**Background**

People who have lost a leg above the knee need a joint that holds firm when they stand on it and lets go when they swing it. A simple locking knee does only one of these well, and stairs, slopes and crowds punish it. We need a microprocessor prosthetic knee for active adult wearers, fitted between the thigh socket and the shank tube.

**Goals**

- Carry a wearer of 125 kg and a proof load of 2,065 N down the leg, with strength to ISO 10328 level P6.
- Going down stairs, resist bending with 125 N m up to 70 degrees of flexion.
- In fast walking, let the shank swing at up to 400 degrees a second.
- Bend at least 110 degrees, for sitting and kneeling.
- Run 60 hours on one charge.
- If the supply or any part of the control fails, warn the wearer and go on resisting.

**Constraints**

- With the knee straight: at most 320 mm high including the top connector, 85 mm wide and 115 mm deep. At most 1.8 kg.
- Top: the standard male pyramid for four-screw socket adapters, 17 mm across its top, flanks undercut 15 degrees, on a dome of 24 mm radius.
- Bottom: a 34 mm tube, cut to suit the wearer.
- Charging: a 5 V adapter with a 5.5 x 2.1 mm plug.
- Worn outdoors all day, from -20 to 40 °C, in rain and dust; IP67.
- The cell, the electronics and whatever resists the bending can be changed without disturbing the socket's alignment.
- 400 a year, by a small workshop for prosthetic joints. Large production moulds are out of reach, and one fitter builds each knee at a bench with hand tools.

---

**What the stairs ask**

The hardest case is a heavy wearer going down stairs: 125 N m at 70 degrees. Even at 100 degrees a second that is 125 x 1.745 = 218 W to absorb. A motor holding that torque would empty any cell that fits long before 60 hours. A hydraulic damper turns the work into heat and needs current only when its setting changes, so this knee brakes and never drives.

I consider a vane damper on the knee axis. With a vane from 10 to 25 mm radius and 40 mm wide it needs only 119 bar, and its lever is constant. But it seals along straight edges and corners, which leak just when the wearer stands on it, and it fills the hub that has to carry the body's weight. A cylinder has round seals and honed bores, and the calf has room for it. A linkage with several axes would add loaded bearings without helping the brake, so I keep one axis.

**A lever that shrinks**

The rod eye sits 25 mm behind the knee axis, and the damper's lower pivot 180 mm below it. The lever is 24.4 mm with the knee straight, 16 at 60 degrees and 11.9 at 70. There 125 N m ask for 125 / 0.0119 = 10.5 kN. A 26 mm bore has 531 mm² and needs 198 bar; a 24 mm bore would need 232. I take 26 and cap the pressure with a 220 bar relief valve; one of 200 bar would leave 126 N m, and miss the 125 if it opened 1 % early. The rod sees about 11.7 kN at most, and everything in the load path is sized for that.

A 30 mm crank would hold more. But the stroke grows from 28.7 to about 35 mm, and the rod eye, which now clears the gland by 2.7 mm, would run into it unless the knee grew by about 11 mm. I prefer the short knee, which fits more wearers, though its lever vanishes near 95 degrees.

The rod is 10 mm, of 420 stainless, hardened, ground and chromed. Its weakest section is the M8 x 1 end: 11.7 kN / 36 mm² = 325 MPa. Rod and piston meet face to face, so the thread carries no push. The knee turns on a hollow 12 mm shaft in two PTFE-lined bushes 7 mm long. Half the rod's force gives 5.9 kN / (12 x 7) = 70 MPa on each; the rod pushes the head up, so the wearer's weight works against it.

**Two valves, one cell**

Flexion and extension need separate settings, so each has a rotary valve beside the cylinder. At 400 degrees a second the piston moves at 0.17 m/s and pushes 90 ml/s; two slots of 11.6 mm² together pass that at 7.8 m/s. Fine notches beside the slots meter the stance over about 40 degrees of turn, so lost motion in the gearing matters little. Core and sleeve are both hardened 420, matched with 0.01 mm of play, which warming does not change.

I estimate that a core needs 0.02 N m in walking and 0.04 at worst. A 10 mm gearmotor gives 0.7 mN m x 64 x 0.7 = 0.03 N m rated and 0.06 peak. Its 1,600 degrees a second unloaded fall to about 1,100 against 0.02 N m, so the 57 degrees from stance to swing take at least 0.05 s.

Past its shut position the flexion core rests on a stop, where it bares a 0.4 mm hole. There, with the knee near straight, 60 N m put 46 bar behind the hole and bend the knee at 40 to 50 degrees a second; at 60 degrees, with the shorter lever, nearly twice as fast. That is the safe setting. A 220 mF capacitor keeps enough charge for five valve moves and the vibrating alarm.

The entering rod displaces 78.5 mm² x 28.7 mm = 2.3 ml. A sprung compensator in the damper's foot takes this as 5 mm of its 13.7 mm travel; the rest covers heat, cold and lost oil.

**A calf that is also the frame**

The damper pushes knee axis and lower pivot apart, so the frame between them works in tension. Carbon laminate would be light, but it needs metal bonded in at both axes and at the clamp, and 400 lay-ups a year are too much hand work here. Milling from solid cannot reach the bosses inside. I choose an investment casting in A356-T6 round a soluble core, with walls mostly of 2.5 to 4.3 mm, machined only at its seats. The cheeks are 5 mm thick under the caps, and an 8 mm shelf ties them together.

The head is milled from 7075. Its pyramid is a separate turned and milled piece of hardened 420, because the adapter's screws press on its flanks. A TPU bar stops extension, and two polyurethane pads stop flexion.

The damper's body and foot are milled from 7075 with honed, hard anodised bores; collar, gland and rod eye are stainless. Axis caps, head cover, motor cover, tray and cell case are printed in PA12, which needs no tooling at this number. Bumper, top cover, flap and ear plugs need soft material, and small two-part moulds serve for them. Bushes, seals, check and relief valves, gearmotors, cell and connectors are bought.

**Keeping water out of an open calf**

Sealing the whole calf would need a moving seal round the head. I leave it open at the rear and seal each box instead: the tray with the main board in front of the damper, the cell case behind it, and the motors under their own cover. A magnet in the shaft's end faces an angle sensor on the left cheek, so no cable crosses the knee axis. The damper swings only 12.5 degrees; the motor leads take this in loops beside the lower pivot. Four sealed connectors lie in clips within reach of the rear opening, and no two can be swapped.

**Building and servicing it**

Inserts, bushes and stops go into the bare frame first, then tray and cell case. The damper is built, filled under vacuum and plugged on the bench, lowered in and pinned at its lower pivot. The head follows, then the knee shaft, eye pin and caps. In service the cell comes out in its sealed case with the knee bent. The damper follows once its eye pin and pivot axle are drawn, and then the tray. The head stays in, so the alignment is kept.

**Check against the brief**

- *125 kg, P6:* to be tested. I estimate 107 MPa in the shelf's fillets under the cyclic load, against about 125 that the casting should bear. The static loads of level P6 exceed the 2,065 N of the brief, and have to be tested as well. The front wall may hide a casting void about 175 mm above the bottom; each X-ray must look there.
- *125 N m to 70 degrees:* to be tested. On paper 11.7 kN x 11.9 mm = 139 N m, so the relief valve may open 9 % early.
- *400 degrees a second:* to be tested; I expect the upper chamber to stay full up to 450.
- *Flexion:* met, 125 degrees against 110.
- *60 hours:* to be tested. 1,000 mAh allow a mean of 16.7 mA, and I estimate 12 without the spring-closed valve asked for below, which may thus draw 4.7 at most, less what age and cold take from the cell.
- *Faults:* missed in part. A lost cell leads to the safe setting and the alarm. A stopped processor leads to the safe setting too, but nothing in the model warns the wearer then: the vibrator's switch has to come on by itself when the processor lets go, and the vibrator needs a supply other than the processor's 3.3 V, which may be what failed. A broken motor, motor lead or driver can only be reported, since the valves have no return spring: a flexion valve caught open stays open, and the knee does not resist. Its oil way needs a second valve, which a spring closes to the safe setting at any fault; its room in the damper and its draw have to be worked out. The model that follows doesn't have this valve yet, and no knee may go to a wearer without it.
- *Size:* met, 288 x 75 x 103 mm within 320 x 85 x 115.
- *Mass:* budgeted at 1.45 kg; the pieces may add up to 1.6, still within 1.8. To be weighed.
- *IP67:* to be tested.
- *-20 to 40 °C:* the compensator covers the oil from -25 to 115 °C. How hot long stairs make it on a 40 °C day has to be worked out; the cell in the cold is to be tested.
- *Pyramid, tube and charging plug:* met, with 17 mm, 15 degrees and a 24 mm dome radius, a 34 mm H8 bore, and a 5.5 x 2.1 mm socket for 5 V.
- *Service with the alignment kept:* the head stays in, but the way out past it for cell, damper and tray isn't shown, and has to be tried on the first knee.
- *400 a year, one fitter, hand tools:* the soft parts need only small moulds, but the frame's casting takes a wax mould and a core mould as long as the frame, and whether the workshop can afford them has to be settled with a foundry's quote. Filling also takes a vacuum pump, which the buyer must be asked about; a trial build has to give the hours.

The weak spot is sitting down. The knee holds 85 N m at 80 degrees and nothing near 95, so the wearer's other leg does the last part. Whether that will do stays open until the buyer answers. A rod eye turned up by 5 degrees about the knee axis would move these points to 85 and 100 degrees. But its stroke of 30.8 mm is more than the 30.5 that the piston has above the foot, and its ears would end 0.7 mm short of the flexion pads. Damper, head and stops have to be worked out anew for it, and the model doesn't have it. The longer stroke and taller head would add about 2 mm each, and 288 + 4 = 292 mm is still within 320.

design.py (build123d, millimetres) builds the pieces and their assembly, and ends with product, the parts list, where each made piece names the folder of its shop programs. Its other words: bodies: what moves as one, the first standing still; joins: how the copies of a body hold; joints: a tree, each at 0 in the pose drawn; holds_by: the pair that keeps a setting, or hand, or load; stops: copies that meet at the end of a range; loops: pins that close a linkage; springs: their two ends; cables: drawn only; order: each copy with the way it comes from, and how far; show: about six seconds of the product at work; stands: false if it is held, hung or bolted down; mounted: what a wall, door or bench holds; part_of: the larger machine; limbs: a latch, tab or flap that bends as part of its piece; carries: the load of its use; yearly: how many are made in a year; spec: the ratings, loads, sizes and flows of such a product; drives: what moves each axis. Part 1 of 3:

FILE: design.py
"""Single-axis microprocessor knee with a linear hydraulic damper. x points to the rear, y across, z up the tube."""

import math
from bisect import bisect
from functools import cache
from itertools import accumulate

from build123d import *


# ---------------------------------------------------------------- linkage
KNEE_Z = 250                    # knee axis above the bottom, on the tube's axis
PIVOT_X, PIVOT_Z = 7.5, 70      # lower pivot of the damper
CRANK, CRANK_RISE = 25, 7       # rod eye from the knee axis, and its angle above level
PYRAMID_TILT = 5                # the head leans back with the knee straight
FLEXION = 125


def polar(radius, angle, centre=(0, 0)):
    return centre[0] + radius * math.cos(math.radians(angle)), centre[1] + radius * math.sin(math.radians(angle))


EYE_X, EYE_Z = polar(CRANK, CRANK_RISE, (0, KNEE_Z))
DAMPER_LENGTH = math.hypot(EYE_X - PIVOT_X, EYE_Z - PIVOT_Z)
DAMPER_LEAN = math.degrees(math.atan2(EYE_X - PIVOT_X, EYE_Z - PIVOT_Z))
SIDES = (-1, 1)

# ---------------------------------------------------------------- frame
# z, front, back, half width, x of the widest line, fullness in front and behind, taper to the back, wall
SKIN = [
    (0, -20, 25.5, 22, 0, 2.1, 2.1, 0, 4.3),
    (10, -22.3, 30.2, 23.7, 0, 2.1, 2.3, 0, 4.3),
    (25, -24.5, 34.8, 26.3, 1, 2.2, 2.4, 0.03, 4.3),
    (41, -27, 44, 28.5, 2, 2.3, 2.8, 0.12, 4.3),
    (56, -28.5, 50.3, 30.5, 3, 2.4, 3.4, 0.2, 4.3),
    (70, -29.3, 54, 31.8, 4, 2.5, 3.9, 0.25, 4.3),
    (88, -30.5, 56.8, 33, 5, 2.5, 4.3, 0.25, 4),
    (103, -31.5, 58.8, 33.6, 5.5, 2.55, 4.4, 0.23, 2.6),
    (118, -32.5, 60, 34, 6, 2.65, 4.4, 0.21, 2.5),
    (143, -34, 60.5, 34, 6, 2.8, 4.4, 0.18, 2.6),
    (173, -35, 58, 33.5, 5, 2.9, 4.4, 0.12, 2.8),
    (198, -38, 56, 32.7, 2, 3.1, 4, 0.12, 2.8),
    (220, -41.5, 54, 32.3, -2, 3.4, 3.6, 0.17, 2.8),
    (236, -42.5, 52, 32.2, -4, 3.5, 3.2, 0.2, 3),
    (254, -41, 52, 32, -4, 3.5, 3, 0.2, 3),
    (272, -36.5, 52, 30.5, -4, 3.4, 3, 0.2, 3),
]
FRONT_WALL = 2.6
HEEL_ROUND, RIM_ROUND = 5, 0.8
# The top edge and the rear opening, seen from the side
RIM = [(-46, 266.4), (-30, 267.6), (-14, 268.6), (0, 269), (9.3, 267.9), (14.4, 264), (17.3, 257.5), (17.9, 250), (16.6, 240.3),
       (14, 232), (12, 221), (14.2, 207.5), (18.6, 199.7), (31.3, 182.8), (43.8, 165.2), (54.4, 147.3), (58, 142.3), (64, 137.5)]
# Below and behind this line the skin steps in
SEAM = [(-8.5, -4), (-6.5, 10), (-1, 28), (4.5, 38), (12.6, 48), (25.3, 60.5), (36.6, 71), (46.4, 80.5), (54.5, 87.3), (64, 94)]
STEP, SEAM_ROUND = 1.8, 1.4
TUBE_D, TUBE_DEPTH = 34, 45     # H8 socket for the 34 mm prosthetic tube
TUBE_STOP_D, FLOOR_Z = 30, 48
WELL_Z, WELL_W, SLEEVE_D = 36, 28, 42   # lightening well behind the tube socket
SLIT_W, SLIT_R, SLIT_CENTRE = 1.5, 40, (52.5, 35)      # the clamp's slit runs out in the charging port
CLAMP_X, CLAMP_BORE = 20.5, 9.2
CLAMP_SCREWS = [(11, -8.5), (28.5, -11.5)]      # z, and y of the seat
CHEEK_IN, CHEEK_PAD, CHEEK_OUT, CHEEK_BOSS_D = 23.8, 24.5, 29.5, 34
# Each cheek is thick from the front wall to an upright edge just inside the rim, and thins slowly into the side wall;
# the rod's full 11.7 kN stress it to 72 MPa, and the edge of the lead's hole to 61
CHEEK_EDGE = [(11, -110), (11, -30), (16.3, -3), (16.3, 3), (5, 22)]           # x, and z from the knee axis
CHEEK_SECTION = [(31, 20), (CHEEK_PAD, 13), (CHEEK_PAD, -42), (32, -108)]       # y, and z from the knee axis
LEAD_HOLE_X, LEAD_HOLE_D = -20.8, 6             # for the angle lead and its plug
LEAD_WAY_X, LEAD_WAY_Y, LEAD_WAY_R = -19.3, 26.3, 7     # that lead is bonded into a shallow trough, clear of the head
# The pivot's axle bears only in and beside the side wall, which 11.7 kN stress to 86 MPa in tension; further in, the boss stands clear of it and guides the damper sideways
PIVOT_BOSS_IN, PIVOT_LAND, PIVOT_CLEAR_D = 19.8, 24, 13
PIVOT_BOSS = [(9, PIVOT_BOSS_IN), (9.5, 23.5), (12, 26), (20, 29), (20, 34)]    # radius and y
AXLE_D, AXLE_THREAD, AXLE_THREAD_L = 12, 8, 9
PIVOT_SEAT_D, PIVOT_SEAT_Y = 17.4, 31
# Two ribs inside the front wall carry the stop pads
RIB_Y, RIB_W, RIB_CLEAR = 13, 10, 26
SHELF_X, SHELF_T, SHELF_ROUND, SHELF_FILLET = -24, 8, 3, 3.5    # ties the ribs to the side walls, and takes the head's side thrust
PAD_D, PAD_H, PAD_PROUD, PAD_MOUTH_D = 6, 4, 0.8, 7.4       # flexion stop: under a heavy load the pad bulges into its pocket, and the rib takes over
# Extension stop: one bar across the nose, which 60 N m squeeze by 0.7 and 90 N m by 1; it is plugged into a milled seat
BUMPER_X, BUMPER_Z, BUMPER_W, BUMPER_L, BUMPER_T = -30, 5.5, 7.2, 36, 4     # the middle of its face is given from the knee axis
PEG_D, PEG_L, LEDGE_T, LEDGE_STOCK = 3, 4, 6.5, 0.7
STOP_FACE, FLEXION_PAD_DROP = 22, 24
# Charging port
PORT_AT, PORT_TILT = (49.6, 0, 72), 12
FLAP_TOP, FLAP_BOTTOM, FLAP_H, FLAP_CORNER = 26, 21.5, 27, 2.5
FLAP_EDGE, FLAP_CROWN, FLAP_FACE_W = 2.2, 4, 13
PORT_WALL, PORT_D, PORT_DROP, SOCKET_FLANGE_D = 3, 14, -3.5, 10
PORT_SCREWS = [(-7.5, 7.5), (7.5, 7.5)]
TETHER_D, TETHER_HEAD_D, TETHER_RISE, TETHER_LEAD = 3, 4.2, 10.5, 0.7
TETHER_CONE, TAIL_D, TAIL_L = 3.5, 2, 13        # the barb is drawn through its hole by a tail
FLAP_HINGE, FLAP_HINGE_W, FLAP_HINGE_T = 6.5, 3, 1

# ---------------------------------------------------------------- knee axis
SHAFT_D, SHAFT_HALF, SHAFT_BORE, SHAFT_FLAT = 12, 33.2, 6.2, 4.9
SHAFT_KEY, SHAFT_KEY_L = 6, 5   # hexagon socket, by which the flats are turned to their screws
FLAT_W = 5.2                    # an M5 set screw stands between the flanks of its flat, and so centres shaft or pin
SHAFT_SCREW_Y = 16
INSERT_IN, INSERT_OUT, INSERT_D, INSERT_FLANGE_D = 22.5, 33.6, 23, 30
INSERT_PRESS, END_PLAY = 0.04, 0.1
SNAP_D, SNAP_Y, SNAP_W, SNAP_CATCH = 21.5, 29.6, 1.6, 0.55          # groove for the cap's hooks
# Flanged PTFE-lined bushes to ISO 3547: bore, outside, flange, length
AXIS_BUSH, EAR_BUSH, BUSH_FLANGE_T = (12, 14, 20, 7), (10, 12, 18, 9), 1
BUSH_ROOT, BUSH_CHAMFER = 1, 1.1    # the largest radius under a flange, and the chamfer of each seat, which clears it
LIP_SEAL_D, LIP_SEAL_W = 16, 3
CUP_D, CUP_H, CUP_SINK, MAGNET_D, MAGNET_H = 8, 4, 1.8, 6, 2.5
SENSOR_R, SENSOR_T, SENSOR_TAIL, SENSOR_TAIL_W, SENSOR_SCREW_R, SENSOR_THREAD = 10.5, 0.8, 17, 9, 9.55, 2.9
CAP_OUTLINE = [(-27.5, 0), (-22.5, 6.3), (-12, 10.7), (-1.3, 14.2), (6, 15.3), (12, 13.3), (15, 8), (15.5, 0), (14, -8.5),
               (11, -14.2), (5, -16.8), (-1.3, -16), (-12, -11.8), (-22.5, -6.2)]
CAP_H, CAP_WALL, CAP_DISC_D, CAP_SEAM_W, CAP_RING_D = 8, 1.3, 22.4, 0.5, 25.2
CAP_GASKET_T, CAP_GASKET_W, CAP_LIFT, CAP_PLAY = 2, 2, 1.35, 0.25       # closed-cell foam, squeezed by a third

# ---------------------------------------------------------------- head, in its own leaning frame
HEAD_HALF, EAR_R, FORK_HALF, FORK_FLOOR = 22, 11.5, 10, 14.6
EAR = polar(CRANK, CRANK_RISE + PYRAMID_TILT)
HEAD_TOP, HEAD_UNDER, HUB_R, HEAD_FILLET = EAR[1] + EAR_R, -4.3, 15, 6.2
HUB_FLAT_ANGLE = -45            # this flat carries the set screws and the head cover
STOP_ANGLE = FLEXION + PYRAMID_TILT - 180       # the face under the ears that ends flexion
FACET_W, FACET_ANGLE, HEAD_CHAMFER = 2.8, 30, 0.5
NOSE_X, NOSE_CORNER = -34, 7
NOSE_SCREWS = [(-29, -5.5), (-29, 5.5)]
NOSE_SCREW_SEAT, NOSE_SEAT_D, NOSE_HOLE_D, PILOT_D, PILOT_TOP = 7.6, 5, 2.5, 1.6, 21.2
PYRAMID_SCREWS = [(x, y) for x in (-9.9, 9.9) for y in (-6.5, 6.5)]
PYRAMID_SCREW_SEAT, PYRAMID_SEAT_D, PYRAMID_THREAD, DOWEL_D = -3.3, 7.5, 6.1, 6
# Standard male pyramid for four-screw socket adapters
DOME_R, DOME_D, PYRAMID_H, PYRAMID_AF, FLANK_ANGLE, FLANK_ROOT, FLANK_Z = 24, 42, 21, 17, 15, 3, 10.3
PIN_D, PIN_L, PIN_FLAT = 10, 38, 4
PIN_THREAD, PIN_THREAD_L, PIN_SLOT = 4, 7, 1.5  # to draw the pin and to turn it
EAR_PLUG_D, EAR_PLUG_T = 13, 2.2
BEAD_D, BEAD_T = 14, 1          # groove for the ear plug's bead
HEAD_COVER_R, HEAD_COVER_FLAT, HEAD_COVER_WALL = 25, 18, 2
TOP_COVER_Z, TOP_COVER_SLOPE = 19.7, 3.5        # its underside above the knee axis, along the frame's rim
TOP_COVER_RIDGE, TOP_COVER_RIDGE_R, TOP_COVER_BLEND, TOP_COVER_END = (-28.5, 7.4), 12, 1, -11
TOP_COVER_LIFT = 1.3                            # its brim stays clear of the rim when the bumper is squeezed
TOP_COVER_ROWS = [(TOP_COVER_LIFT, -37, 29), (4.4, -35.4, 26.5), (8, -30.5, 20)]    # height, front, half width
TOP_COVER_SKIRT = (-33.6, 25.8)                 # front and half width of what dips inside the rim

# ---------------------------------------------------------------- damper, measured up its axis from the lower pivot
BORE, ROD_D = 26, 10
BODY_BOTTOM, BODY_TOP, BARREL_R, BODY_HALF = 54, 120, 16.5, 18.5
VALVE_X, VALVE_Y, LOBE_R, STRIP_X, STRIP_FILLET = 23, 10.5, 8, 28.3, 2.2
FLANGE_Z, FLANGE_H, FLANGE_CORNER = 82, 4, 4
SHOULDER_Z, SHOULDER_R = 99, 26
LOWER_BACK, LOWER_CORNER = 29.5, 5
FILL_PORTS = [(106.5, 25), (91.5, 26.1)]        # z, and x of the seat
FILL_SEAT_D, FILL_THREAD_L, FILL_DRILL_L = 9.4, 4.2, 5.4
FILL_PITCH, FILL_DRILL_D = 0.5, 5.6             # M6 x 0.5; the check valve goes in through the upper port
FOOT_SCREW_PITCH, FOOT_BOSS_R, FOOT_BOSS_TOP = 12.5, 4, 68
FOOT_SCREWS = [(x * FOOT_SCREW_PITCH, y * FOOT_SCREW_PITCH) for x in SIDES for y in SIDES]
# Oil ways
RETURN_X, RETURN_D = 20, 4.5                    # return gallery, up the middle of the valve block
GALLERY_X, GALLERY_Y, GALLERY_D = 16, 5, 3.5    # a gallery on each side leads from one chamber to the side ports of its valve
LINK_X, LINK_Z, CROSS_X = 17, 93, 21
WAY_D, SEAT_D = 3.3, 4                          # a way, and the stepped seat of the plug in its mouth
UPPER_Z = FILL_PORTS[0][0]
SCALLOP_D, SCALLOP_OFFSET, SCALLOP_Z, SCALLOP_H = 14, 9.5, 59.6, 3      # port of the lower chamber
SLANT_D, SLANT_L, SLANT_Z, SLANT_ANGLE = 3, 8, 102.8, 45    # port of the upper chamber, drilled through the cylinder's mouth
THROAT_D, THROAT_Z, THROAT_ANGLE = 27, 104.3, 14    # the cylinder is wider at its upper ports, and a cone leads the piston's seal in
FLEXION_BAR, EXTENSION_BAR = 220, 130           # a relief valve for each chamber; 220 bar are 11.7 kN in the rod
RELIEF_L, RELIEF_WAY_D, RELIEF_AT, PISTON_RELIEF_AT = 9, 2.5, (-5.5, 0), (7.4, 0)
NTC_AT, NTC_D, NTC_L = (27, 4.4), 1.5, 4        # reads the damper's temperature
STOPPER_L, CHECK_L, PLUG_GRIP = 4, 4.5, 0.025   # plugs and check valves as they are once expanded in their holes
CHECK_D = 5.5                                   # the compensator's pressure alone fills the upper chamber through it, at up to 450 degrees a second
REFILL_D, REFILL_L, REFILL_Y, REFILL_SEAT_Z = 5.5, 7.3, 5.3, 39.5     # two check valves let oil back under the piston
COLLAR_THREAD, COLLAR_THREAD_L, COLLAR_PILOT_L = 29, 6, 7.5
COVER_SCREW_X = 27.1
# Valves
SLEEVE_Z, SLEEVE_L, VALVE_D, CORE_D, STEM_D, OUTLET_D = 72, 29, 10, 6, 4, 5
CORE_PLAY, CORE_BORE, STEM_LEAD = 0.01, 4, 0.4  # core and sleeve are of one hardened steel, honed and matched
ORIFICE_W, ORIFICE_L = 1.5, 4.2                 # two opposed slots for the swing, 11.6 mm2
# From each slot of the core a notch runs out round it; both meter the stance, by 0.01 mm2 a degree over 40 degrees
NOTCH_W, NOTCH_DEPTH, NOTCH_FROM, NOTCH_TO, NOTCH_SAW_D = 0.4, 0.47, 14, 51, 6
# Past its shut position, on its stop, the core bares one fine hole: the safe mode, in which 60 N m bend the knee by 47 degrees a second
BLEED_D, BLEED_ANGLE, VALVE_SHUT = 0.4, 99, -30
VALVE_NOSE_D, VALVE_LEAD_D, VALVE_LEAD_ANGLE = 9.2, 10.5, 20    # the cavity narrows by two cones, so that no O-ring is pushed over a port or an edge
CHAMBER_D, CHAMBER_L, STEM_L = 5.5, 11.5, 4
VENT_Z, VENT_D, VENT_CROSS_D, VENT_STEP_D = 16.3, 1.5, 1, 5.4     # the same pressure stands at both ends of the core
SLEEVE_RINGS, SLEEVE_LOCK, SLEEVE_THREAD_L = (16.7, 25.3), 12.5, 3.6
VALVE_TURN, COUPLER_SCREW_Z = 90, 5.8
TANG_W, TANG_L, TANG_PLAY = 1.5, 2.6, 0.02
MOTOR_D, MOTOR_L, MOTOR_NOSE_D, MOTOR_NOSE_L, MOTOR_SHAFT_D, MOTOR_SHAFT_L = 10, 36, 6, 2.8, 2, 7.8
COUPLER_Z, COUPLER_D, COUPLER_L = 3.2, 5.2, 8
# Rod, collar and gland
EYE_R, EYE_HALF, EYE_NECK, EYE_NECK_D = 9.5, 8.8, 15, 12
# M8 x 1 in the piston and M10 x 1 in the eye; both ends of the rod bear with their whole face on the floor of their holes
STUD_D, PISTON_STUD_L, EYE_STUD_L, ROD_CONE = 8, 13, 7.8, (1, 3.5)
PISTON_TIP_L, PISTON_TAP_L = 4, 11.5            # the rod's plain tip is longer than the tap's lead and the room under it
EYE_TIP_L, EYE_RELIEF_D, EYE_RELIEF_W = 1.2, 10.3, 1.8      # the eye's thread runs out in a relief
ROD_GROUND_D, ROD_CHROME = 9.93, 0.025
PISTON_Z, PISTON_H, PISTON_SPIGOT, PISTON_AF, PISTON_FLAT_H = 92.5, 11, 6.5, 14, 4
BAND_GROOVE, SEAL_GROOVE = (1.2, 5.4), (6.6, 8.8)     # from and to
ROD_L = DAMPER_LENGTH - EYE_NECK - PISTON_Z - PISTON_H
COLLAR_D, COLLAR_FLARE_D, COLLAR_H, COLLAR_SPIGOT = 26, 31, 12.5, 15
COLLAR_GROOVE, STATIC_GROOVE_DEPTH, SPANNER_R, RELIEF_W = (-10.4, -8.4), 1.2, 10.6, 2.2
GLAND_AF, GLAND_H, GLAND_THREAD, GLAND_SPIGOT = 17, 5, 16, 10.3
ROD_SEAL_D, ROD_SEAL_H, WIPER_H, GUIDE_D, GUIDE_L = 14, 4, 3, 12, 10
# Foot and compensator
FOOT_END, FOOT_R, FOOT_FLAT, FOOT_FLANGE_Z, FOOT_TOP, FOOT_FILLET = -10, 14, 14.2, 48, 62, 6.1
FOOT_SPIGOT_H, FOOT_RIM_D, FOOT_SLOT_W, FACE_SEAL = 4.6, 23.6, 8, (6.7, 0.75)
FEED_ANGLE, FEED_L = 30, 20.5   # from the return gallery down to the compensator
TRUNNION_HALF, LUG_TOP, NECK_ANGLE = 18.6, 18, 43
TONGUE_X, TONGUE_HALF, TONGUE_Z = 24.4, 4.1, 31
SPRING_SEAT, SPRING_WELL_D, EXTENSION_SPRING_D, SPRING_WIRE = 44, 21.6, 21, 1.5
RESERVE_D, RESERVE_TOP = 24, 38
RESERVE_PISTON_Z, RESERVE_PISTON_H, RESERVE_NOSE, RESERVE_NOSE_D, RESERVE_CUP = 22.8, 10.5, 0.4, 6, 6
RESERVE_SPRING_D, RESERVE_WIRE, DRAW_THREAD, DRAW_THREAD_L = 18, 1.5, 3, 3.2
# The compensator runs on two PTFE bands; the X-ring between them (AS568-019: bore, cord) is squeezed by 12 %
RESERVE_BANDS, RESERVE_BAND_W, RESERVE_BAND_D = [(0.8, 3.4), (7.1, 9.7)], 2.5, 21
RESERVE_RING, RESERVE_GROOVE, RESERVE_GROOVE_D = (20.35, 1.78), (4.2, 6.3), 20.86
FOOT_GROOVE = (1.2, 3.2)
BOTTOM_CAP_Z, BOTTOM_CAP_T, BOTTOM_CAP_H, BOTTOM_CAP_GROOVE, BOTTOM_CAP_GROOVE_D = 9.5, 1, 3.9, (1.8, 3.1), 22.4
POT_D, POT_BORE, POT_DEPTH, POT_FLOOR = 21, 18.5, 1.5, 1.2
POT_VENT_D, MEMBRANE_D, MEMBRANE_T = 8, 14, 0.3
RESERVE_SPRING_L = RESERVE_PISTON_Z + RESERVE_CUP - BOTTOM_CAP_Z + POT_DEPTH
MOUTH_D, CIRCLIP_T, CIRCLIP_W, CIRCLIP_GROOVE_D = 25, 1.2, 1.75, 26
MOTOR_COVER_Z = 32
PIVOT_HEAD_D, PIVOT_HEAD_TOP_D, PIVOT_HEAD_H, PIVOT_SCREW_L, PIVOT_KEY, PIVOT_KEY_L, PIVOT_KEY_LEAD = 17, 10.5, 2.8, 8, 4, 3, 0.6

# ---------------------------------------------------------------- electronics
# Tray and cell case stand 1 or more clear of the cast wall, and of the damper at both ends of its swing
TRAY_AT, TRAY_TILT = (-25.5, 0, 109), 6
TRAY_W, TRAY_L, TRAY_H, TRAY_CORNER, TRAY_WALL = 34, 78, 6.5, 4, 1.6
TRAY_BELLY, TRAY_CHINE, TRAY_RISE, TRAY_RISE_L = 1.5, 1.2, 0.55, 9.5     # its underside follows the wall, and rises at the upper end
TRAY_FLOOR, CHANNEL_W, CHANNEL_FLOOR = 1.7, 18, 0.3
TRAY_TABS, TRAY_TAB_W, TRAY_TAB_Z, TRAY_TAB_T, TRAY_THREAD_L = (-48, 49), 8, 3.9, 2.5, 4.7
LID_T, TRAY_GASKET_T, LID_LIFT, POST_R = 2, 1.5, 1, 1.6     # the lid stops on six posts, and squeezes the foam by a third
CORNER_SCREWS, SIDE_SCREWS = [(x * 14.5, y * 36.5) for x in SIDES for y in SIDES], [(x * 18.9, 0) for x in SIDES]
LID_SCREWS, LID_HOLE_D, LID_EAR_D, LID_EAR_Z = CORNER_SCREWS + SIDE_SCREWS, 2.5, 4.8, 3.2
BOARD_W, BOARD_L, BOARD_T, BOARD_Z = 29, 54, 1, 2.8
BOARD_SCREWS = [(0, 17), (0, -23.5)]
GROMMETS = [(x * 7.4, y) for y in SIDES for x in SIDES]      # each in line with a socket of the board
SENSOR_SOCKET, CELL_SOCKET, EXTENSION_SOCKET, FLEXION_SOCKET = GROMMETS
SOCKET_SETBACK, PLUG_L, PLUG_DEPTH = 0.6, 5, 1.3
GROMMET_HOLE, GROMMET_Z, LEAD_D, SENSOR_LEAD_D, CHEEK_GROMMET_BORE, CHEEK_GROMMET_L = 3.6, 4, 2.4, 1.6, 4.4, 3.5
CONNECTOR_D, CONNECTOR_L, SENSOR_CONNECTOR_D, SENSOR_CONNECTOR_L = 5.5, 20, 4.2, 16
# Clips on flat pads inside the side walls, within reach of the rear opening: side, y of the pad, x and z
MOTOR_CLIPS, CELL_CLIP, SENSOR_CLIP = [(side, 29.2, 21, 166) for side in (1, -1)], (1, 29.8, 12, 152), (-1, 25.2, -14, 194)
CLIP_L, CLIP_BASE, CLIP_WALL, CLIP_PAD = 8, 1, 0.8, 10
STORE_W, STORE_L, STORE_T = 14, 21, 2.2         # reserve capacitor, under the board
VIBRATOR_D, VIBRATOR_H, VIBRATOR_AT = 8, 2.7, (-9.3, 5.5)
CELL_W, CELL_L, CELL_T, CELL_EDGE, CELL_GUARD = 30, 45, 7, 2.5, 3       # the protection board adds to the pouch's length
CELL_AT, CELL_WALL, CELL_PLAY = (45.8, 0, 91), 1.2, 0.25
CELL_WELL, CELL_SPIGOT, CELL_LEAD_AT = 5, 1.5, (13.2, -1.5)     # the leads are joined and potted in a well under the cell
CELL_TAB, CELL_TAB_AT = (6, 1.8, 1.5), -2.2
HOLDER_PLATE_T, HOLDER_PLATE_W = 5, 22

# ---------------------------------------------------------------- frames of reference
HEAD = Location((0, 0, KNEE_Z), (0, PYRAMID_TILT, 0))
DAMPER = Location((PIVOT_X, 0, PIVOT_Z), (0, DAMPER_LEAN, 0))


def facing_rear(origin, rise):
    """A plane whose x runs across, y up and z to the rear, tipped up by rise."""
    x, z = polar(1, rise)
    return Plane(origin, x_dir=(0, 1, 0), z_dir=(x, 0, z))


def outward(side, y, x=0, z=KNEE_Z):
    """A plane on one side of the knee whose z points outward."""
    return Plane((x, side * y, z), x_dir=(1, 0, 0), z_dir=(0, side, 0))


def side_view(y):
    """A plane at y about the knee axis, whose x runs to the rear and y up."""
    return outward(-1, -y)


PORT = facing_rear(PORT_AT, -PORT_TILT)
TRAY = facing_rear(TRAY_AT, TRAY_TILT)
CELL = facing_rear(CELL_AT, -DAMPER_LEAN)
TOP_COVER = HEAD.inverse() * Location((0, 0, KNEE_Z + TOP_COVER_Z), (0, -TOP_COVER_SLOPE, 0))    # in the head's frame
HUB_FLAT = facing_rear((0, 0, 0), HUB_FLAT_ANGLE)
STOP = facing_rear((0, 0, 0), STOP_ANGLE).offset(STOP_FACE)
SCALLOP_AT = polar(SCALLOP_OFFSET, math.degrees(math.atan2(GALLERY_Y, GALLERY_X)))
SLANT = facing_rear((GALLERY_X, -GALLERY_Y, SLANT_Z), -SLANT_ANGLE).offset(-SLANT_L)
FEED = facing_rear((RETURN_X, 0, BODY_BOTTOM - FACE_SEAL[1]), -90 - FEED_ANGLE)
UP = (Align.CENTER, Align.CENTER, Align.MIN)


# ================================================================ helpers
def half_section(*points):
    """A face through (radius, z) corners, to be revolved about Z; a third number rounds that corner."""
    with BuildSketch(Plane.XZ) as sketch:
        Polygon(*[p[:2] for p in points], align=None)
        for r, z, radius in (p for p in points if len(p) == 3):
            fillet(sketch.vertices().sort_by_distance((r, z, 0))[0], radius)
    return sketch.sketch.face()


def groove(r, floor, z0, z1):
    """The corners of a groove in a half section."""
    return [(r, z0), (floor, z0), (floor, z1), (r, z1)]


def toward(at, along):
    return Plane(at, z_dir=along).location


def bore(at, along, d, depth, point=0):
    """The room that a tool leaves on its way from at: flat bottomed, or with a drill's point of that angle."""
    tip = d / 2 / math.tan(math.radians(point / 2)) if point else 0
    room = Solid.revolve(half_section((0, 0), (d / 2, 0), (d / 2, depth), (0, depth + tip)), 360, Axis.Z)
    return room.moved(toward(at, along))


def countersink(at, along, d, width):
    """The room of a 45 degree chamfer on the mouth of a hole."""
    return Solid.make_cone(d / 2 + width, d / 2 - width, 2 * width, Plane(at, z_dir=along))


def rod(d, z0, z1, x=0, y=0):
    return Solid.make_cylinder(d / 2, z1 - z0, Plane((x, y, z0)))


def cut(*rooms):
    add(rooms, mode=Mode.SUBTRACT)


def hexagon(across_flats, z):
    with BuildSketch(Plane.XY.offset(z)) as sketch:
        RegularPolygon(across_flats / 2, 6, major_radius=False)
    return sketch.sketch


def on(plane, x, y, z=0):
    return plane.from_local_coords((x, y, z))


def oval(z, front, back, half, mid, full_front, full_back, taper, count=14):
    """A level section of a shell: fullness 2 is an ellipse and 6 nearly square; taper narrows it toward the back."""
    fine = []
    for k in range(361):
        c, s = polar(1, k / 2)
        full, reach = (full_back, back - mid) if c > 0 else (full_front, front - mid)
        u = abs(c) ** (2 / full)
        fine.append((mid + reach * u, half * abs(s) ** (2 / full) * (1 - taper * u * u * (c > 0))))
    run = [0, *accumulate(math.dist(a, b) for a, b in zip(fine, fine[1:]))]
    side = []
    for k in range(1, count):
        i = bisect(run, s := run[-1] * k / count) - 1
        t = (s - run[i]) / (run[i + 1] - run[i])
        side.append([a + (b - a) * t for a, b in zip(fine[i], fine[i + 1])])
    points = [(back, 0, z), *((x, y, z) for x, y in side), (front, 0, z), *((x, -y, z) for x, y in side[::-1])]
    return Face(Wire(Edge.make_spline(points, periodic=True, parameters=list(range(2 * count + 1)))))


def skin_row(z):
    """The row of SKIN at any height, on a smooth curve through the listed ones."""
    def slope(i):
        a, b = SKIN[max(i - 1, 0)], SKIN[min(i + 1, len(SKIN) - 1)]
        return [(v - u) / (b[0] - a[0]) for u, v in zip(a, b)]

    k = min(bisect([row[0] for row in SKIN], z) - 1, len(SKIN) - 2)
    h = SKIN[k + 1][0] - SKIN[k][0]
    t = (z - SKIN[k][0]) / h
    return [(1 + 2 * t) * (1 - t) ** 2 * a + t * (1 - t) ** 2 * h * p + t * t * (3 - 2 * t) * b + t * t * (t - 1) * h * q
            for a, b, p, q in zip(SKIN[k], SKIN[k + 1], slope(k), slope(k + 1))]


def skin_sections(z0, z1, count, inset=0.0, hollow=False):
    sections = []
    for k in range(count + 1):
        z, front, back, half, *form, wall = skin_row(z0 + (z1 - z0) * k / count)
        ahead, aside = (FRONT_WALL, wall) if hollow else (inset, inset)
        sections.append(oval(z, front + ahead, back - aside, half - aside, *form))
    return sections


def teardrop(grow=0.0):
    """The outline of the axis cap about the knee axis, grown or shrunk all round."""
    line = Edge.make_spline([(*p, 0) for p in CAP_OUTLINE], periodic=True)
    points = [line @ (k / 40) + (line % (k / 40)).cross(Vector(0, 0, -grow)) for k in range(40)]
    return Face(Wire(Edge.make_spline(points[::-1], periodic=True)))


def flap_outline(grow=0.0):
    with BuildSketch() as sketch:
        top, bottom, half = FLAP_TOP / 2 + grow, FLAP_BOTTOM / 2 + grow, FLAP_H / 2 + grow
        Polygon((-bottom, -half), (bottom, -half), (top, half), (-top, half), align=None)
        fillet(sketch.vertices(), FLAP_CORNER + grow)
    return sketch.sketch.face()


# ================================================================ frame
@cache
def calf():
    """The frame's outer skin, with the step round the tube clamp."""
    with BuildPart() as lower:
        loft(skin_sections(0, 96, 9, STEP))
        fillet(lower.edges().sort_by(Axis.Z)[0], HEEL_ROUND - STEP + 0.2)
    with BuildPart() as skin:
        loft(skin_sections(0, SKIN[-1][0], 24))
        fillet(skin.edges().sort_by(Axis.Z)[0], HEEL_ROUND)
        with BuildSketch(Plane.XZ):
            with BuildLine():
                seam = Spline(*SEAM)
                Polyline(seam @ 1, (80, SEAM[-1][1]), (80, SEAM[0][1]), seam @ 0)
            make_face()
        extrude(amount=45, both=True, mode=Mode.SUBTRACT)
        fillet(skin.faces().filter_by(GeomType.EXTRUSION).edges(), SEAM_ROUND)
        add(lower.part)
    return skin.part


@cache
def rear_opening():
    with BuildPart() as opening:
        with BuildSketch(Plane.XZ):
            with BuildLine():
                rim = Spline(*RIM)
                Polyline(rim @ 1, (70, RIM[-1][1]), (70, 290), (RIM[0][0], 290), rim @ 0)
            make_face()
        extrude(amount=45, both=True)
    return opening.part


def cheeks():
    """Both cheeks, the shelf that ties them together, and the bumper's ledge, which ends on the front wall."""
    ledge, wall, front = BUMPER_Z - BUMPER_T + LEDGE_STOCK, 36, -50
    with BuildPart() as ties:
        with BuildSketch(Plane.YZ):
            corners = [*CHEEK_SECTION, (wall, CHEEK_SECTION[-1][1]), (wall, CHEEK_SECTION[0][1])]
            Polygon(*[(y, KNEE_Z + z) for y, z in corners], align=None)
            mirror(about=Plane.YZ)
        extrude(amount=60, both=True)
        with BuildSketch(side_view(0)):
            Polygon((front, CHEEK_EDGE[0][1]), *CHEEK_EDGE, (front, CHEEK_EDGE[-1][1]), align=None)
        extrude(amount=wall + 1, both=True, mode=Mode.INTERSECT)
        with BuildSketch(side_view(0)), Locations((SHELF_X, -FLEXION_PAD_DROP)):
            RectangleRounded(22, SHELF_T, SHELF_ROUND, align=(Align.MAX, Align.CENTER))
        extrude(amount=CHEEK_PAD, both=True)
        fillet(ties.faces().filter_by(lambda f: abs(abs(f.center().Y) - CHEEK_PAD) < 0.01).wires().sort_by(SortBy.LENGTH)[:2].edges(), SHELF_FILLET)
        with BuildSketch(Plane.XY.offset(KNEE_Z + ledge)), Locations((-RIB_CLEAR, 0)):
            RectangleRounded(20, BUMPER_L + 3, BUMPER_W / 2, align=(Align.MAX, Align.CENTER))
        extrude(amount=-LEDGE_T)
        trough = half_section((0, -110), (LEAD_WAY_R, -110), (LEAD_WAY_R, LEAD_WAY_R + 1, LEAD_WAY_R - 0.5), (0, LEAD_WAY_R + 1))
        cut(Pos(LEAD_WAY_X, LEAD_WAY_R - LEAD_WAY_Y, KNEE_Z) * Solid.revolve(trough, 360, Axis.Z))
    return ties.part


@cache
def frame_room():
    """The hollow of the frame, less the pads, ribs and bosses that stand in it."""
    ledge, face = BUMPER_Z - BUMPER_T + LEDGE_STOCK - LEDGE_T / 2, -STOP_FACE - PAD_PROUD
    boss = Solid.revolve(half_section((0, PIVOT_BOSS_IN), *PIVOT_BOSS, (0, PIVOT_BOSS[-1][1])), 360, Axis.Z)
    pocket = Solid.revolve(half_section((0, 0), (PAD_MOUTH_D / 2, 0), (PAD_MOUTH_D / 2, PAD_PROUD), (PAD_D / 2 + 0.05, PAD_H), (0, PAD_H)), 360, Axis.Z)
    with BuildPart() as floor:
        add(rod(140, WELL_Z - 1, FLOOR_Z))
        with BuildSketch(Plane.XY.offset(WELL_Z - 1)):
            with Locations((40, 0)):
                Rectangle(80, WELL_W)
            Circle(SLEEVE_D / 2, mode=Mode.SUBTRACT)
        extrude(amount=FLOOR_Z, mode=Mode.SUBTRACT)
    with BuildPart() as room:
        loft(skin_sections(WELL_Z, 276, 21, hollow=True))
        cut(floor.part)
        cut(cheeks())
        for side, y, x, z in (*MOTOR_CLIPS, CELL_CLIP, SENSOR_CLIP):
            with BuildSketch(outward(side, y, x, z)):
                RectangleRounded(CLIP_PAD, CLIP_PAD, 1)
            extrude(amount=3, mode=Mode.SUBTRACT)
        for side in SIDES:
            cut(bore((0, side * CHEEK_IN, KNEE_Z), (0, side, 0), CHEEK_BOSS_D, CHEEK_PAD - CHEEK_IN + 1),
                outward(side, 0, PIVOT_X, PIVOT_Z).location * boss)
            with BuildSketch(side_view(side * RIB_Y)):
                Polygon((-50, ledge), (face, ledge), (face, -FLEXION_PAD_DROP - 5.5), (-50, -FLEXION_PAD_DROP - 29), align=None)
                Circle(RIB_CLEAR, mode=Mode.SUBTRACT)
            extrude(amount=RIB_W / 2, both=True, mode=Mode.SUBTRACT)
            add(toward((-STOP_FACE, side * RIB_Y, KNEE_Z - FLEXION_PAD_DROP), (-1, 0, 0)) * pocket)
        for y in TRAY_TABS:
            cut(bore(on(TRAY, 0, y, TRAY_TAB_Z), -TRAY.z_dir, TRAY_TAB_W, 12))
        extrude(PORT.offset(-PORT_WALL) * flap_outline(2), 12, mode=Mode.SUBTRACT)
    return room.part


@cache
def frame_shell():
    with BuildPart() as shell:
        add(calf())
        cut(rear_opening())
        rim = max(shell.faces().filter_by(GeomType.EXTRUSION), key=lambda face: face.area)
        fillet(rim.edges(), RIM_ROUND)
    return shell.part


def bumper_seat():
    """The milled seat of the bumper; it runs out behind the ledge."""
    with BuildSketch(Plane.XY.offset(KNEE_Z + BUMPER_Z - BUMPER_T)) as sketch:
        with Locations((BUMPER_X - BUMPER_W / 2 - 0.4, 0)):
            RectangleRounded(14, BUMPER_L + 1, BUMPER_W / 2 + 0.6, align=(Align.MIN, Align.CENTER))
    return sketch.sketch.face()


def make_frame():
    with BuildPart() as frame:
        add(frame_shell())
        cut(frame_room())
        # Tube socket, slit and clamp screws
        revolve(half_section((0, 0), (TUBE_D / 2 + 0.5, 0), (TUBE_D / 2, 0.5), (TUBE_D / 2, TUBE_DEPTH), (TUBE_STOP_D / 2, TUBE_DEPTH),
                             (TUBE_STOP_D / 2, FLOOR_Z + 1), (0, FLOOR_Z + 1)), Axis.Z, mode=Mode.SUBTRACT)
        with BuildSketch(Plane.XZ):
            with Locations((SLIT_CENTRE[0], SLIT_CENTRE[1] - 30)):
                SlotCenterToCenter(60, 2 * SLIT_R, rotation=90)
        extrude(amount=SLIT_W / 2, both=True, mode=Mode.SUBTRACT)
        for z, seat in CLAMP_SCREWS:
            cut(bore((CLAMP_X, seat, z), (0, -1, 0), CLAMP_BORE, 25), bore((CLAMP_X, 0, z), (0, -1, 0), 5.5, 25),
                bore((CLAMP_X, 0, z), (0, 1, 0), 5, 30))
        # Knee axis and lower pivot
        for side in SIDES:
            extrude(side_view(side * CHEEK_OUT) * teardrop(CAP_PLAY), 10, dir=(0, side, 0), mode=Mode.SUBTRACT)
            cut(bore((0, side * 20, KNEE_Z), (0, side, 0), INSERT_D, 15),
                bore((PIVOT_X, side * PIVOT_BOSS_IN, PIVOT_Z), (0, side, 0), AXLE_D, 15),
                bore((PIVOT_X, side * PIVOT_LAND, PIVOT_Z), (0, -side, 0), PIVOT_CLEAR_D, 10),
                bore((PIVOT_X, side * PIVOT_SEAT_Y, PIVOT_Z), (0, side, 0), PIVOT_SEAT_D, 5))
        cut(bore((LEAD_HOLE_X, -CHEEK_OUT, KNEE_Z), (0, 1, 0), LEAD_HOLE_D, CHEEK_OUT - CHEEK_PAD))
        extrude(bumper_seat(), BUMPER_T, dir=(0, 0, 1), mode=Mode.SUBTRACT)
        cut(*(bore((BUMPER_X, side * RIB_Y, KNEE_Z + BUMPER_Z - BUMPER_T), (0, 0, -1), PEG_D, PEG_L + 0.5, 140) for side in SIDES))
        # Charging port and tray screws
        extrude(PORT * flap_outline(0.2), 10, mode=Mode.SUBTRACT)
        cut(bore(on(PORT, 0, PORT_DROP), -PORT.z_dir, PORT_D, PORT_WALL), bore(on(PORT, 0, TETHER_RISE), -PORT.z_dir, TETHER_D, PORT_WALL),
            countersink(on(PORT, 0, TETHER_RISE), -PORT.z_dir, TETHER_D, TETHER_LEAD))
        with Locations(PORT), Locations(*PORT_SCREWS):
            CounterSinkHole(1.7, 3.4, PORT_WALL + 1, counter_sink_angle=90)
        for y in TRAY_TABS:
            cut(bore(on(TRAY, 0, y, TRAY_TAB_Z), -TRAY.z_dir, 3, TRAY_THREAD_L))
    return frame.part


def make_bumper():
    # Its two pegs stand tight in their holes, and pull out when it is renewed with the knee bent
    r = PEG_D / 2 + 0.1
    peg = Solid.revolve(half_section((0, 0), (r, 0), (r - 0.04, 1 - PEG_L), (r - 0.4, -PEG_L), (0, -PEG_L)), 360, Axis.Z)
    with BuildPart() as bumper:
        with BuildSketch():
            SlotOverall(BUMPER_L, BUMPER_W, rotation=90)
        extrude(amount=BUMPER_T, taper=1.5)
        with Locations(*[(0, side * RIB_Y) for side in SIDES]):
            add(peg)
    return bumper.part


def make_axis_insert():
    # Pressed in up to its flange; the bush lies within the cheek's thickness, and the seal outside it
    flange, length, snap = CHEEK_IN - INSERT_IN, INSERT_OUT - INSERT_IN, SNAP_Y - INSERT_IN
    tight, pilot, seal = (INSERT_D + INSERT_PRESS) / 2, INSERT_D / 2 - 0.03, LIP_SEAL_D / 2
    seat, recess, sink = AXIS_BUSH[1] / 2, AXIS_BUSH[2] / 2 + 0.3, HEAD_HALF + END_PLAY + BUSH_FLANGE_T - INSERT_IN
    with BuildPart() as insert:
        revolve(half_section((recess, 0), (INSERT_FLANGE_D / 2 - 0.3, 0), (INSERT_FLANGE_D / 2, 0.3), (INSERT_FLANGE_D / 2, flange), (tight, flange),
                             (tight, snap - 0.4), (tight - 0.15, snap), *groove(pilot, SNAP_D / 2, snap, snap + SNAP_W)[1:], (pilot, length - 0.5),
                             (pilot - 0.4, length), (seal + 0.2, length), (seal, length - 0.3), (seal, length - LIP_SEAL_W), (seat, length - LIP_SEAL_W),
                             (seat, sink + BUSH_CHAMFER), (seat + BUSH_CHAMFER, sink), (recess, sink)), Axis.Z)
        for side in SIDES:
            cut(bore((0, side * SENSOR_SCREW_R, length), (0, 0, -1), 1.6, SENSOR_THREAD))
    return insert.part


def make_knee_shaft():
    # Turns with the head; the magnet sits in its +z end
    r, end = SHAFT_D / 2 - 0.015, SHAFT_HALF
    with BuildPart() as shaft:
        revolve(half_section((SHAFT_BORE / 2, -end), (r - 0.4, -end), (r, -end + 0.8), (r, end - 0.8), (r - 0.4, end), (CUP_D / 2, end),
                             (CUP_D / 2, end - CUP_SINK - CUP_H), (SHAFT_BORE / 2, end - CUP_SINK - CUP_H)), Axis.Z)
        with Locations(*[(SHAFT_FLAT + 1, 0, side * SHAFT_SCREW_Y) for side in SIDES]):
            Box(2, SHAFT_D, FLAT_W, mode=Mode.SUBTRACT)
        extrude(hexagon(SHAFT_KEY, -end), SHAFT_KEY_L, mode=Mode.SUBTRACT)
    return shaft.part


def make_magnet_cup():
    r, seat = CUP_D / 2 - 0.03, MAGNET_D / 2 + 0.05
    with BuildPart() as cup:
        revolve(half_section((0, 0), (r - 0.3, 0), (r, 0.5), (r, CUP_H), (seat, CUP_H), (seat, CUP_H - MAGNET_H), (0, CUP_H - MAGNET_H)), Axis.Z)
    return cup.part


def make_angle_board():
    with BuildPart() as board:
        with BuildSketch() as sketch:
            Circle(SENSOR_R)
            with Locations((-SENSOR_TAIL / 2, 0)):
                Rectangle(SENSOR_TAIL, SENSOR_TAIL_W)
            SlotCenterToCenter(2 * SENSOR_SCREW_R, 4.6, rotation=90)
            fillet(sketch.vertices().filter_by(lambda v: v.X < 3), 1)
            with Locations(*[(0, side * SENSOR_SCREW_R) for side in SIDES]):
                Circle(0.9, mode=Mode.SUBTRACT)
        extrude(amount=SENSOR_T)
    return board.part


def cap_crown(drop):
    """What lies under the cap's face, which falls toward its tip."""
    with BuildPart() as crown:
        with BuildSketch(Plane.XZ):
            with BuildLine():
                flat = Line((20, CAP_H - drop), (-12, CAP_H - drop))
                fall = TangentArc(flat @ 1, (-29 + drop, 1.8 - drop / 2), tangent=(-1, 0))
                Polyline(fall @ 1, (-29 + drop, -1), (20, -1), flat @ 0)
            make_face()
        extrude(amount=20, both=True)
    return crown.part

@cache
def make_left_cap():
    hook_r, barb_r, edge = INSERT_D / 2 + 0.15, INSERT_D / 2 - SNAP_CATCH, SNAP_Y - CHEEK_OUT + SNAP_W
    ramp = lambda r: (r, edge + (r - INSERT_D / 2) * math.tan(math.radians(30)))     # steep enough to hold, and lets go when pried
    hook = half_section((hook_r, CAP_H - 1), ramp(hook_r), ramp(barb_r), (barb_r, edge - 0.55), (hook_r, edge - 1.4), (hook_r + 0.8, edge - 1.4),
                        (hook_r + 0.8, CAP_H - 1))
    with BuildPart() as hollow:
        extrude(teardrop(-CAP_WALL), CAP_H)
        add(cap_crown(CAP_WALL), mode=Mode.INTERSECT)
    with BuildPart() as cap:
        extrude(Pos(0, 0, CAP_LIFT) * teardrop(), CAP_H)
        add(cap_crown(0), mode=Mode.INTERSECT)
        fillet(cap.edges().filter_by(lambda e: e.length > 20 and e.bounding_box().min.Z > 2 and e.geom_type != GeomType.LINE), 1.1)
        cut(hollow.part)
        for angle in (0, 140, 220):     # snap hooks
            revolve(hook.rotate(Axis.Z, angle - 11), Axis.Z, 22)
        # Centre disc, its seam, ring and pry notch, the dimple, and the slot for prying the cap off
        with BuildSketch(Plane.XY.offset(CAP_H)):
            Circle(CAP_RING_D / 2)
            with Locations((-CAP_RING_D / 2, 0)):
                RectangleRounded(2.4, 6, 0.8)
            Circle(CAP_DISC_D / 2, mode=Mode.SUBTRACT)
            Circle(1.3)
        extrude(amount=-0.25, mode=Mode.SUBTRACT)
        with BuildSketch(Plane.XY.offset(CAP_H)):
            Circle(CAP_DISC_D / 2 + CAP_SEAM_W)
            Circle(CAP_DISC_D / 2, mode=Mode.SUBTRACT)
        extrude(amount=-0.5, mode=Mode.SUBTRACT)
        with Locations((CAP_OUTLINE[7][0], 0, 4.2)):
            Box(1.1, 2.2, 3, mode=Mode.SUBTRACT)
    return cap.part


def make_right_cap():
    with BuildPart() as cap:
        add(mirror(make_left_cap(), Plane.XZ, mode=Mode.PRIVATE))
    return cap.part


def make_cap_gasket():
    with BuildPart() as gasket:
        extrude(teardrop(), CAP_GASKET_T)
        extrude(teardrop(-CAP_GASKET_W), CAP_GASKET_T, mode=Mode.SUBTRACT)
    return gasket.part


def make_pivot_axle():
    # Runs through both walls and the damper's foot, and takes the bending off the walls
    r, end, thread = AXLE_D / 2 - 0.01, PIVOT_SEAT_Y, AXLE_THREAD / 2
    half = [(thread - 0.5, end - AXLE_THREAD_L), (thread, end - AXLE_THREAD_L), (thread, end), (r - 0.4, end), (r, end - 0.8)]
    with BuildPart() as axle:
        revolve(half_section(*half, *[(x, -z) for x, z in half[::-1]]), Axis.Z)
    return axle.part


def make_pivot_screw():
    r, tip = AXLE_THREAD / 2, -PIVOT_SCREW_L
    with BuildPart() as screw:
        revolve(half_section((0, tip), (r - 0.7, tip), (r, tip + 0.7), (r, -RELIEF_W), (r - 0.7, -1.5), (r - 0.7, 0), (PIVOT_HEAD_D / 2, 0),
                             (PIVOT_HEAD_D / 2, 1), (PIVOT_HEAD_TOP_D / 2, PIVOT_HEAD_H), (0, PIVOT_HEAD_H)), Axis.Z)
        extrude(hexagon(PIVOT_KEY, PIVOT_HEAD_H), -PIVOT_KEY_L, mode=Mode.SUBTRACT)
        cut(bore((0, 0, PIVOT_HEAD_H), (0, 0, -1), PIVOT_KEY + 0.1, PIVOT_KEY_L + 0.8, 140), countersink((0, 0, PIVOT_HEAD_H), (0, 0, -1), PIVOT_KEY, PIVOT_KEY_LEAD))
    return screw.part


def flap_body():
    """A flat face between two bevels, which widen toward the top."""
    with BuildPart() as body:
        extrude(flap_outline(), FLAP_CROWN)
        with BuildSketch(Plane.XZ):
            half = FLAP_TOP / 2 + 0.1
            Polygon((-half, 0), (half, 0), (half, FLAP_EDGE), (FLAP_FACE_W / 2, FLAP_CROWN), (-FLAP_FACE_W / 2, FLAP_CROWN), (-half, FLAP_EDGE), align=None)
        extrude(amount=FLAP_H, both=True, mode=Mode.INTERSECT)
        fillet(body.edges().filter_by(lambda e: e.bounding_box().min.Z > 1 and not (e.length > 20 and abs(e.center().X) < FLAP_FACE_W / 2 + 0.1)), 0.8)
    return body.part


def make_flap():
    # The lip is squeezed between the window and the socket's flange
    lip, grip, stem, head = PORT_D / 2 + 0.15, SOCKET_FLANGE_D / 2 - 0.25, TETHER_D / 2, TETHER_HEAD_D / 2
    barb, cone = -PORT_WALL - 0.2, -PORT_WALL - TETHER_CONE
    tether = half_section((0, 0), (stem + 0.5, 0), (stem, -0.5), (stem, -PORT_WALL), (head, barb), (head, barb - 0.6), (TAIL_D / 2, cone),
                          (TAIL_D / 2 - 0.2, cone - TAIL_L), (0, cone - TAIL_L))
    with BuildPart() as hinge:
        add(Pos(0, 0, -FLAP_HINGE_T) * flap_body())
        with Locations((0, FLAP_HINGE)):
            Box(FLAP_TOP - 5, FLAP_HINGE_W, 2 * FLAP_CROWN, mode=Mode.INTERSECT)
    with BuildPart() as flap:
        add(flap_body())
        cut(hinge.part)
        with Locations((0, FLAP_HINGE)):
            Box(FLAP_TOP, FLAP_HINGE_W, FLAP_EDGE - FLAP_HINGE_T + 0.2, align=UP, mode=Mode.SUBTRACT)
        add(Pos(0, PORT_DROP) * Solid.revolve(half_section((grip, 0), (lip, 0), (lip, -2), (lip - 0.5, -2.7), (grip + 0.5, -2.7), (grip, -2)), 360, Axis.Z))
        add(Pos(0, TETHER_RISE) * Solid.revolve(tether, 360, Axis.Z))
    return flap.part


# ================================================================ head
def straight_knee(x, z):
    """A point given from the knee axis in the frame's directions, in the head's."""
    return polar(math.hypot(x, z), math.degrees(math.atan2(z, x)) + PYRAMID_TILT)


def head_profile():
    """The head seen from the side, in the XY plane."""
    under = TOP_COVER * Plane.XY
    crest = under.origin.X + (HEAD_TOP - under.origin.Z) * under.x_dir.X / under.x_dir.Z
    nose_top = HEAD_TOP + (NOSE_X - crest) * under.x_dir.Z / under.x_dir.X
    pad = straight_knee(BUMPER_X, BUMPER_Z)
    nose_under = lambda x: pad[1] + (x - pad[0]) * math.tan(math.radians(PYRAMID_TILT))
    c, s = polar(1, HUB_FLAT_ANGLE)
    throat, heel = (-math.sqrt(HUB_R ** 2 - nose_under(-HUB_R) ** 2), nose_under(-HUB_R)), ((HUB_R - s * HEAD_UNDER) / c, HEAD_UNDER)
    with BuildSketch() as sketch:
        with BuildLine():
            ear = ThreePointArc(polar(EAR_R, 90, EAR), polar(EAR_R, 0, EAR), (EAR[0] + math.sqrt(EAR_R ** 2 - (EAR[1] - HEAD_UNDER) ** 2), HEAD_UNDER))
            Polyline(ear @ 1, heel, polar(HUB_R, HUB_FLAT_ANGLE))
            hub = ThreePointArc(polar(HUB_R, HUB_FLAT_ANGLE), (0, -HUB_R), throat)
            Polyline(throat, (NOSE_X, nose_under(NOSE_X)), (NOSE_X, nose_top), (crest, HEAD_TOP), ear @ 0)
        make_face()
        with Locations(polar(STOP_FACE + 10, STOP_ANGLE)):
            Rectangle(20, 80, rotation=STOP_ANGLE, mode=Mode.SUBTRACT)
        for corner in (throat, heel):
            fillet(sketch.vertices().sort_by_distance((*corner, 0))[0], HEAD_FILLET)
    return sketch.sketch.face()


def pyramid_screw_seat(x, y):
    """The front seats run out of the hub, where a round one would leave a feather edge."""
    with BuildSketch(Plane.XY.offset(PYRAMID_SCREW_SEAT)) as sketch:
        with Locations((x - 3 * (x < 0), y)):
            if x < 0:
                SlotCenterToCenter(6, PYRAMID_SEAT_D)
            else:
                Circle(PYRAMID_SEAT_D / 2)
    return sketch.sketch.face()


def make_head():
    facet = FACET_W * math.tan(math.radians(FACET_ANGLE))
    with BuildPart() as head:
        extrude(Plane.XZ * head_profile(), HEAD_HALF, both=True)
        chamfer(head.faces().filter_by(Axis.Y).edges(), HEAD_CHAMFER)
        with Locations((FORK_FLOOR + 15, 0, 5)):
            Box(30, 2 * FORK_HALF, 40, mode=Mode.SUBTRACT)
        for side in SIDES:
            # The nose narrows to pass inside the frame
            with BuildSketch(Plane.XY.offset(-1)):
                Polygon((NOSE_X, side * (HEAD_HALF - NOSE_CORNER)), (NOSE_X + NOSE_CORNER, side * HEAD_HALF), (NOSE_X, side * HEAD_HALF), align=None)
            extrude(amount=20, dir=(0, 0, 1), mode=Mode.SUBTRACT)
            with BuildSketch(Plane(on(STOP, 0, 15), x_dir=(0, 1, 0), z_dir=-STOP.y_dir)):
                Polygon((side * HEAD_HALF, -FACET_W), (side * HEAD_HALF, 0), (side * (HEAD_HALF - facet), 0), align=None)
            extrude(amount=20, dir=STOP.y_dir, mode=Mode.SUBTRACT)
            inward = (0, -side, 0)
            cut(bore((EAR[0], side * HEAD_HALF, EAR[1]), inward, EAR_PLUG_D, EAR_PLUG_T),
                bore((EAR[0], side * (HEAD_HALF - EAR_PLUG_T + BEAD_T), EAR[1]), inward, BEAD_D, BEAD_T),
                countersink((EAR[0], side * FORK_HALF, EAR[1]), (0, side, 0), EAR_BUSH[1], BUSH_CHAMFER),
                bore(on(HUB_FLAT, side * SHAFT_SCREW_Y, 0, HUB_R), -HUB_FLAT.z_dir, 5, HUB_R - 3))
        cut(bore((0, -HEAD_HALF, 0), (0, 1, 0), SHAFT_D, 2 * HEAD_HALF), bore((EAR[0], -HEAD_HALF, EAR[1]), (0, 1, 0), EAR_BUSH[1], 2 * HEAD_HALF),
            bore(on(HUB_FLAT, 0, 0, HUB_R), -HUB_FLAT.z_dir, 3, 6.8), bore((0, 0, HEAD_TOP), (0, 0, -1), DOWEL_D, 7.5, 140))
        for x, y in PYRAMID_SCREWS:
            extrude(pyramid_screw_seat(x, y), HUB_R, dir=(0, 0, -1), mode=Mode.SUBTRACT)
            cut(rod(4.3, -20, 20, x, y))
        for x, y in NOSE_SCREWS:
            cut(rod(NOSE_SEAT_D, -1, NOSE_SCREW_SEAT, x, y), rod(NOSE_HOLE_D, -1, 20, x, y))
    return head.part


def pyramid_blank():
    """The pyramid as turned."""
    centre = -math.sqrt(DOME_R ** 2 - (DOME_D / 2) ** 2)
    neck = (10.7, centre + math.sqrt(DOME_R ** 2 - 10.7 ** 2))
    with BuildPart() as blank:
        with BuildSketch(Plane.XZ) as sketch:
            with BuildLine():
                dome = RadiusArc(neck, (DOME_D / 2, 0), DOME_R)
                Polyline(dome @ 1, (0, 0), (0, PYRAMID_H), (10.4, PYRAMID_H), (8, 11.5), neck)
            make_face()
            fillet(sketch.vertices().sort_by_distance((10.4, PYRAMID_H, 0))[0], 2.2)
            fillet(sketch.vertices().sort_by_distance((8, 11.5, 0))[0], 2)
        revolve(axis=Axis.Z)
    return blank.part


def flank_x(z):
    return PYRAMID_AF / 2 - (PYRAMID_H - z) * math.tan(math.radians(FLANK_ANGLE))


def make_pyramid():
    with BuildPart() as pyramid:
        add(pyramid_blank())
        flank = half_section((flank_x(PYRAMID_H + 1), PYRAMID_H + 1), (flank_x(FLANK_Z), FLANK_Z, FLANK_ROOT), (20, FLANK_Z), (20, PYRAMID_H + 1))
        for angle in range(0, 360, 90):
            extrude(flank.rotate(Axis.Z, angle), 15, both=True, mode=Mode.SUBTRACT)
        cut(bore((0, 0, 0), (0, 0, 1), DOWEL_D + 0.02, 6.5, 140), *(bore((x, y, 0), (0, 0, 1), 4, PYRAMID_THREAD) for x, y in PYRAMID_SCREWS))
    return pyramid.part


def head_cover_profile(inset):
    flat = HEAD_COVER_FLAT - inset
    with BuildSketch(Plane.XZ) as sketch:
        with BuildLine():
            r = HEAD_COVER_R - inset
            front = ThreePointArc((-r, 0), polar(r, 225), polar(r, 255))
            c, s = polar(1, HUB_FLAT_ANGLE)
            start = (flat * c + 4 * s, flat * s - 4 * c)
            belly = Spline(front @ 1, start, tangents=(front % 1, (-s, c)))
            end = 16.5 - inset
            Polyline(belly @ 1, (end, (flat - end * c) / s), (end, 2), (-r, 2), front @ 0)
        make_face()
    return sketch.sketch.face()


def make_head_cover():
    with BuildPart() as hollow:
        extrude(head_cover_profile(HEAD_COVER_WALL), HEAD_HALF - HEAD_COVER_WALL, both=True)
        split(bisect_by=Plane.YZ.offset(3), keep=Keep.BOTTOM)
    with BuildPart() as cover:
        extrude(head_cover_profile(0), HEAD_HALF, both=True)
        fillet(cover.edges().filter_by(lambda e: abs(e.center().Y) > HEAD_HALF - 0.1 and e.center().Z < -9), 1.8)
        cut(hollow.part)
        with BuildSketch(Plane.XZ):
            add(head_profile())
            offset(amount=0.25)
            with Locations((0, 5)):
                Rectangle(2 * HUB_R + 8, 10)
        extrude(amount=HEAD_HALF, both=True, mode=Mode.SUBTRACT)
        add(bore(on(HUB_FLAT, 0, 0, HUB_R), HUB_FLAT.z_dir, 7, 1))
        with Locations((FORK_FLOOR + 5.8, 0, -5)):      # clears the rod eye
            Box(10, 2 * FORK_HALF, 20, mode=Mode.SUBTRACT)
        with Locations(HUB_FLAT.offset(HEAD_COVER_FLAT)):
            CounterSinkHole(1.7, 3.4, 4, counter_sink_angle=90)
        with BuildSketch(HUB_FLAT.offset(HEAD_COVER_FLAT + 1)):
            with Locations(*[(side * SHAFT_SCREW_Y, 0) for side in SIDES]):
                SlotOverall(8, 5, rotation=90)
        extrude(amount=-5, mode=Mode.SUBTRACT)
    return cover.part


def make_top_cover():
    """Polyurethane kneeling guard, in the head's frame."""
    ridge_x, ridge_z = TOP_COVER_RIDGE
    with BuildPart() as guard:
        loft([oval(z, front, 30, half, -4, 3.5, 2, 0) for z, front, half in TOP_COVER_ROWS])
        extrude(oval(0, TOP_COVER_SKIRT[0], 25, TOP_COVER_SKIRT[1], -4, 3.5, 2, 0), TOP_COVER_LIFT, dir=(0, 0, 1))
        side = half_section((-45, ridge_z), (ridge_x, ridge_z, TOP_COVER_RIDGE_R), (TOP_COVER_END, TOP_COVER_LIFT + 0.6), (TOP_COVER_END, -1), (-45, -1))
        extrude(side, 35, both=True, mode=Mode.INTERSECT)
        fillet(guard.edges().filter_by(lambda e: e.geom_type != GeomType.LINE and e.center().Z > TOP_COVER_LIFT + 1), TOP_COVER_BLEND)
    with BuildPart() as cover:
        add(TOP_COVER * guard.part)
        with Locations((0, 0, HEAD_TOP - 2)):
            Cone(DOME_D / 2 + 0.3, DOME_D / 2 + 2, 12, align=UP, mode=Mode.SUBTRACT)
        cut(*(rod(PILOT_D, NOSE_SCREW_SEAT, PILOT_TOP, x, y) for x, y in NOSE_SCREWS))
    return cover.part
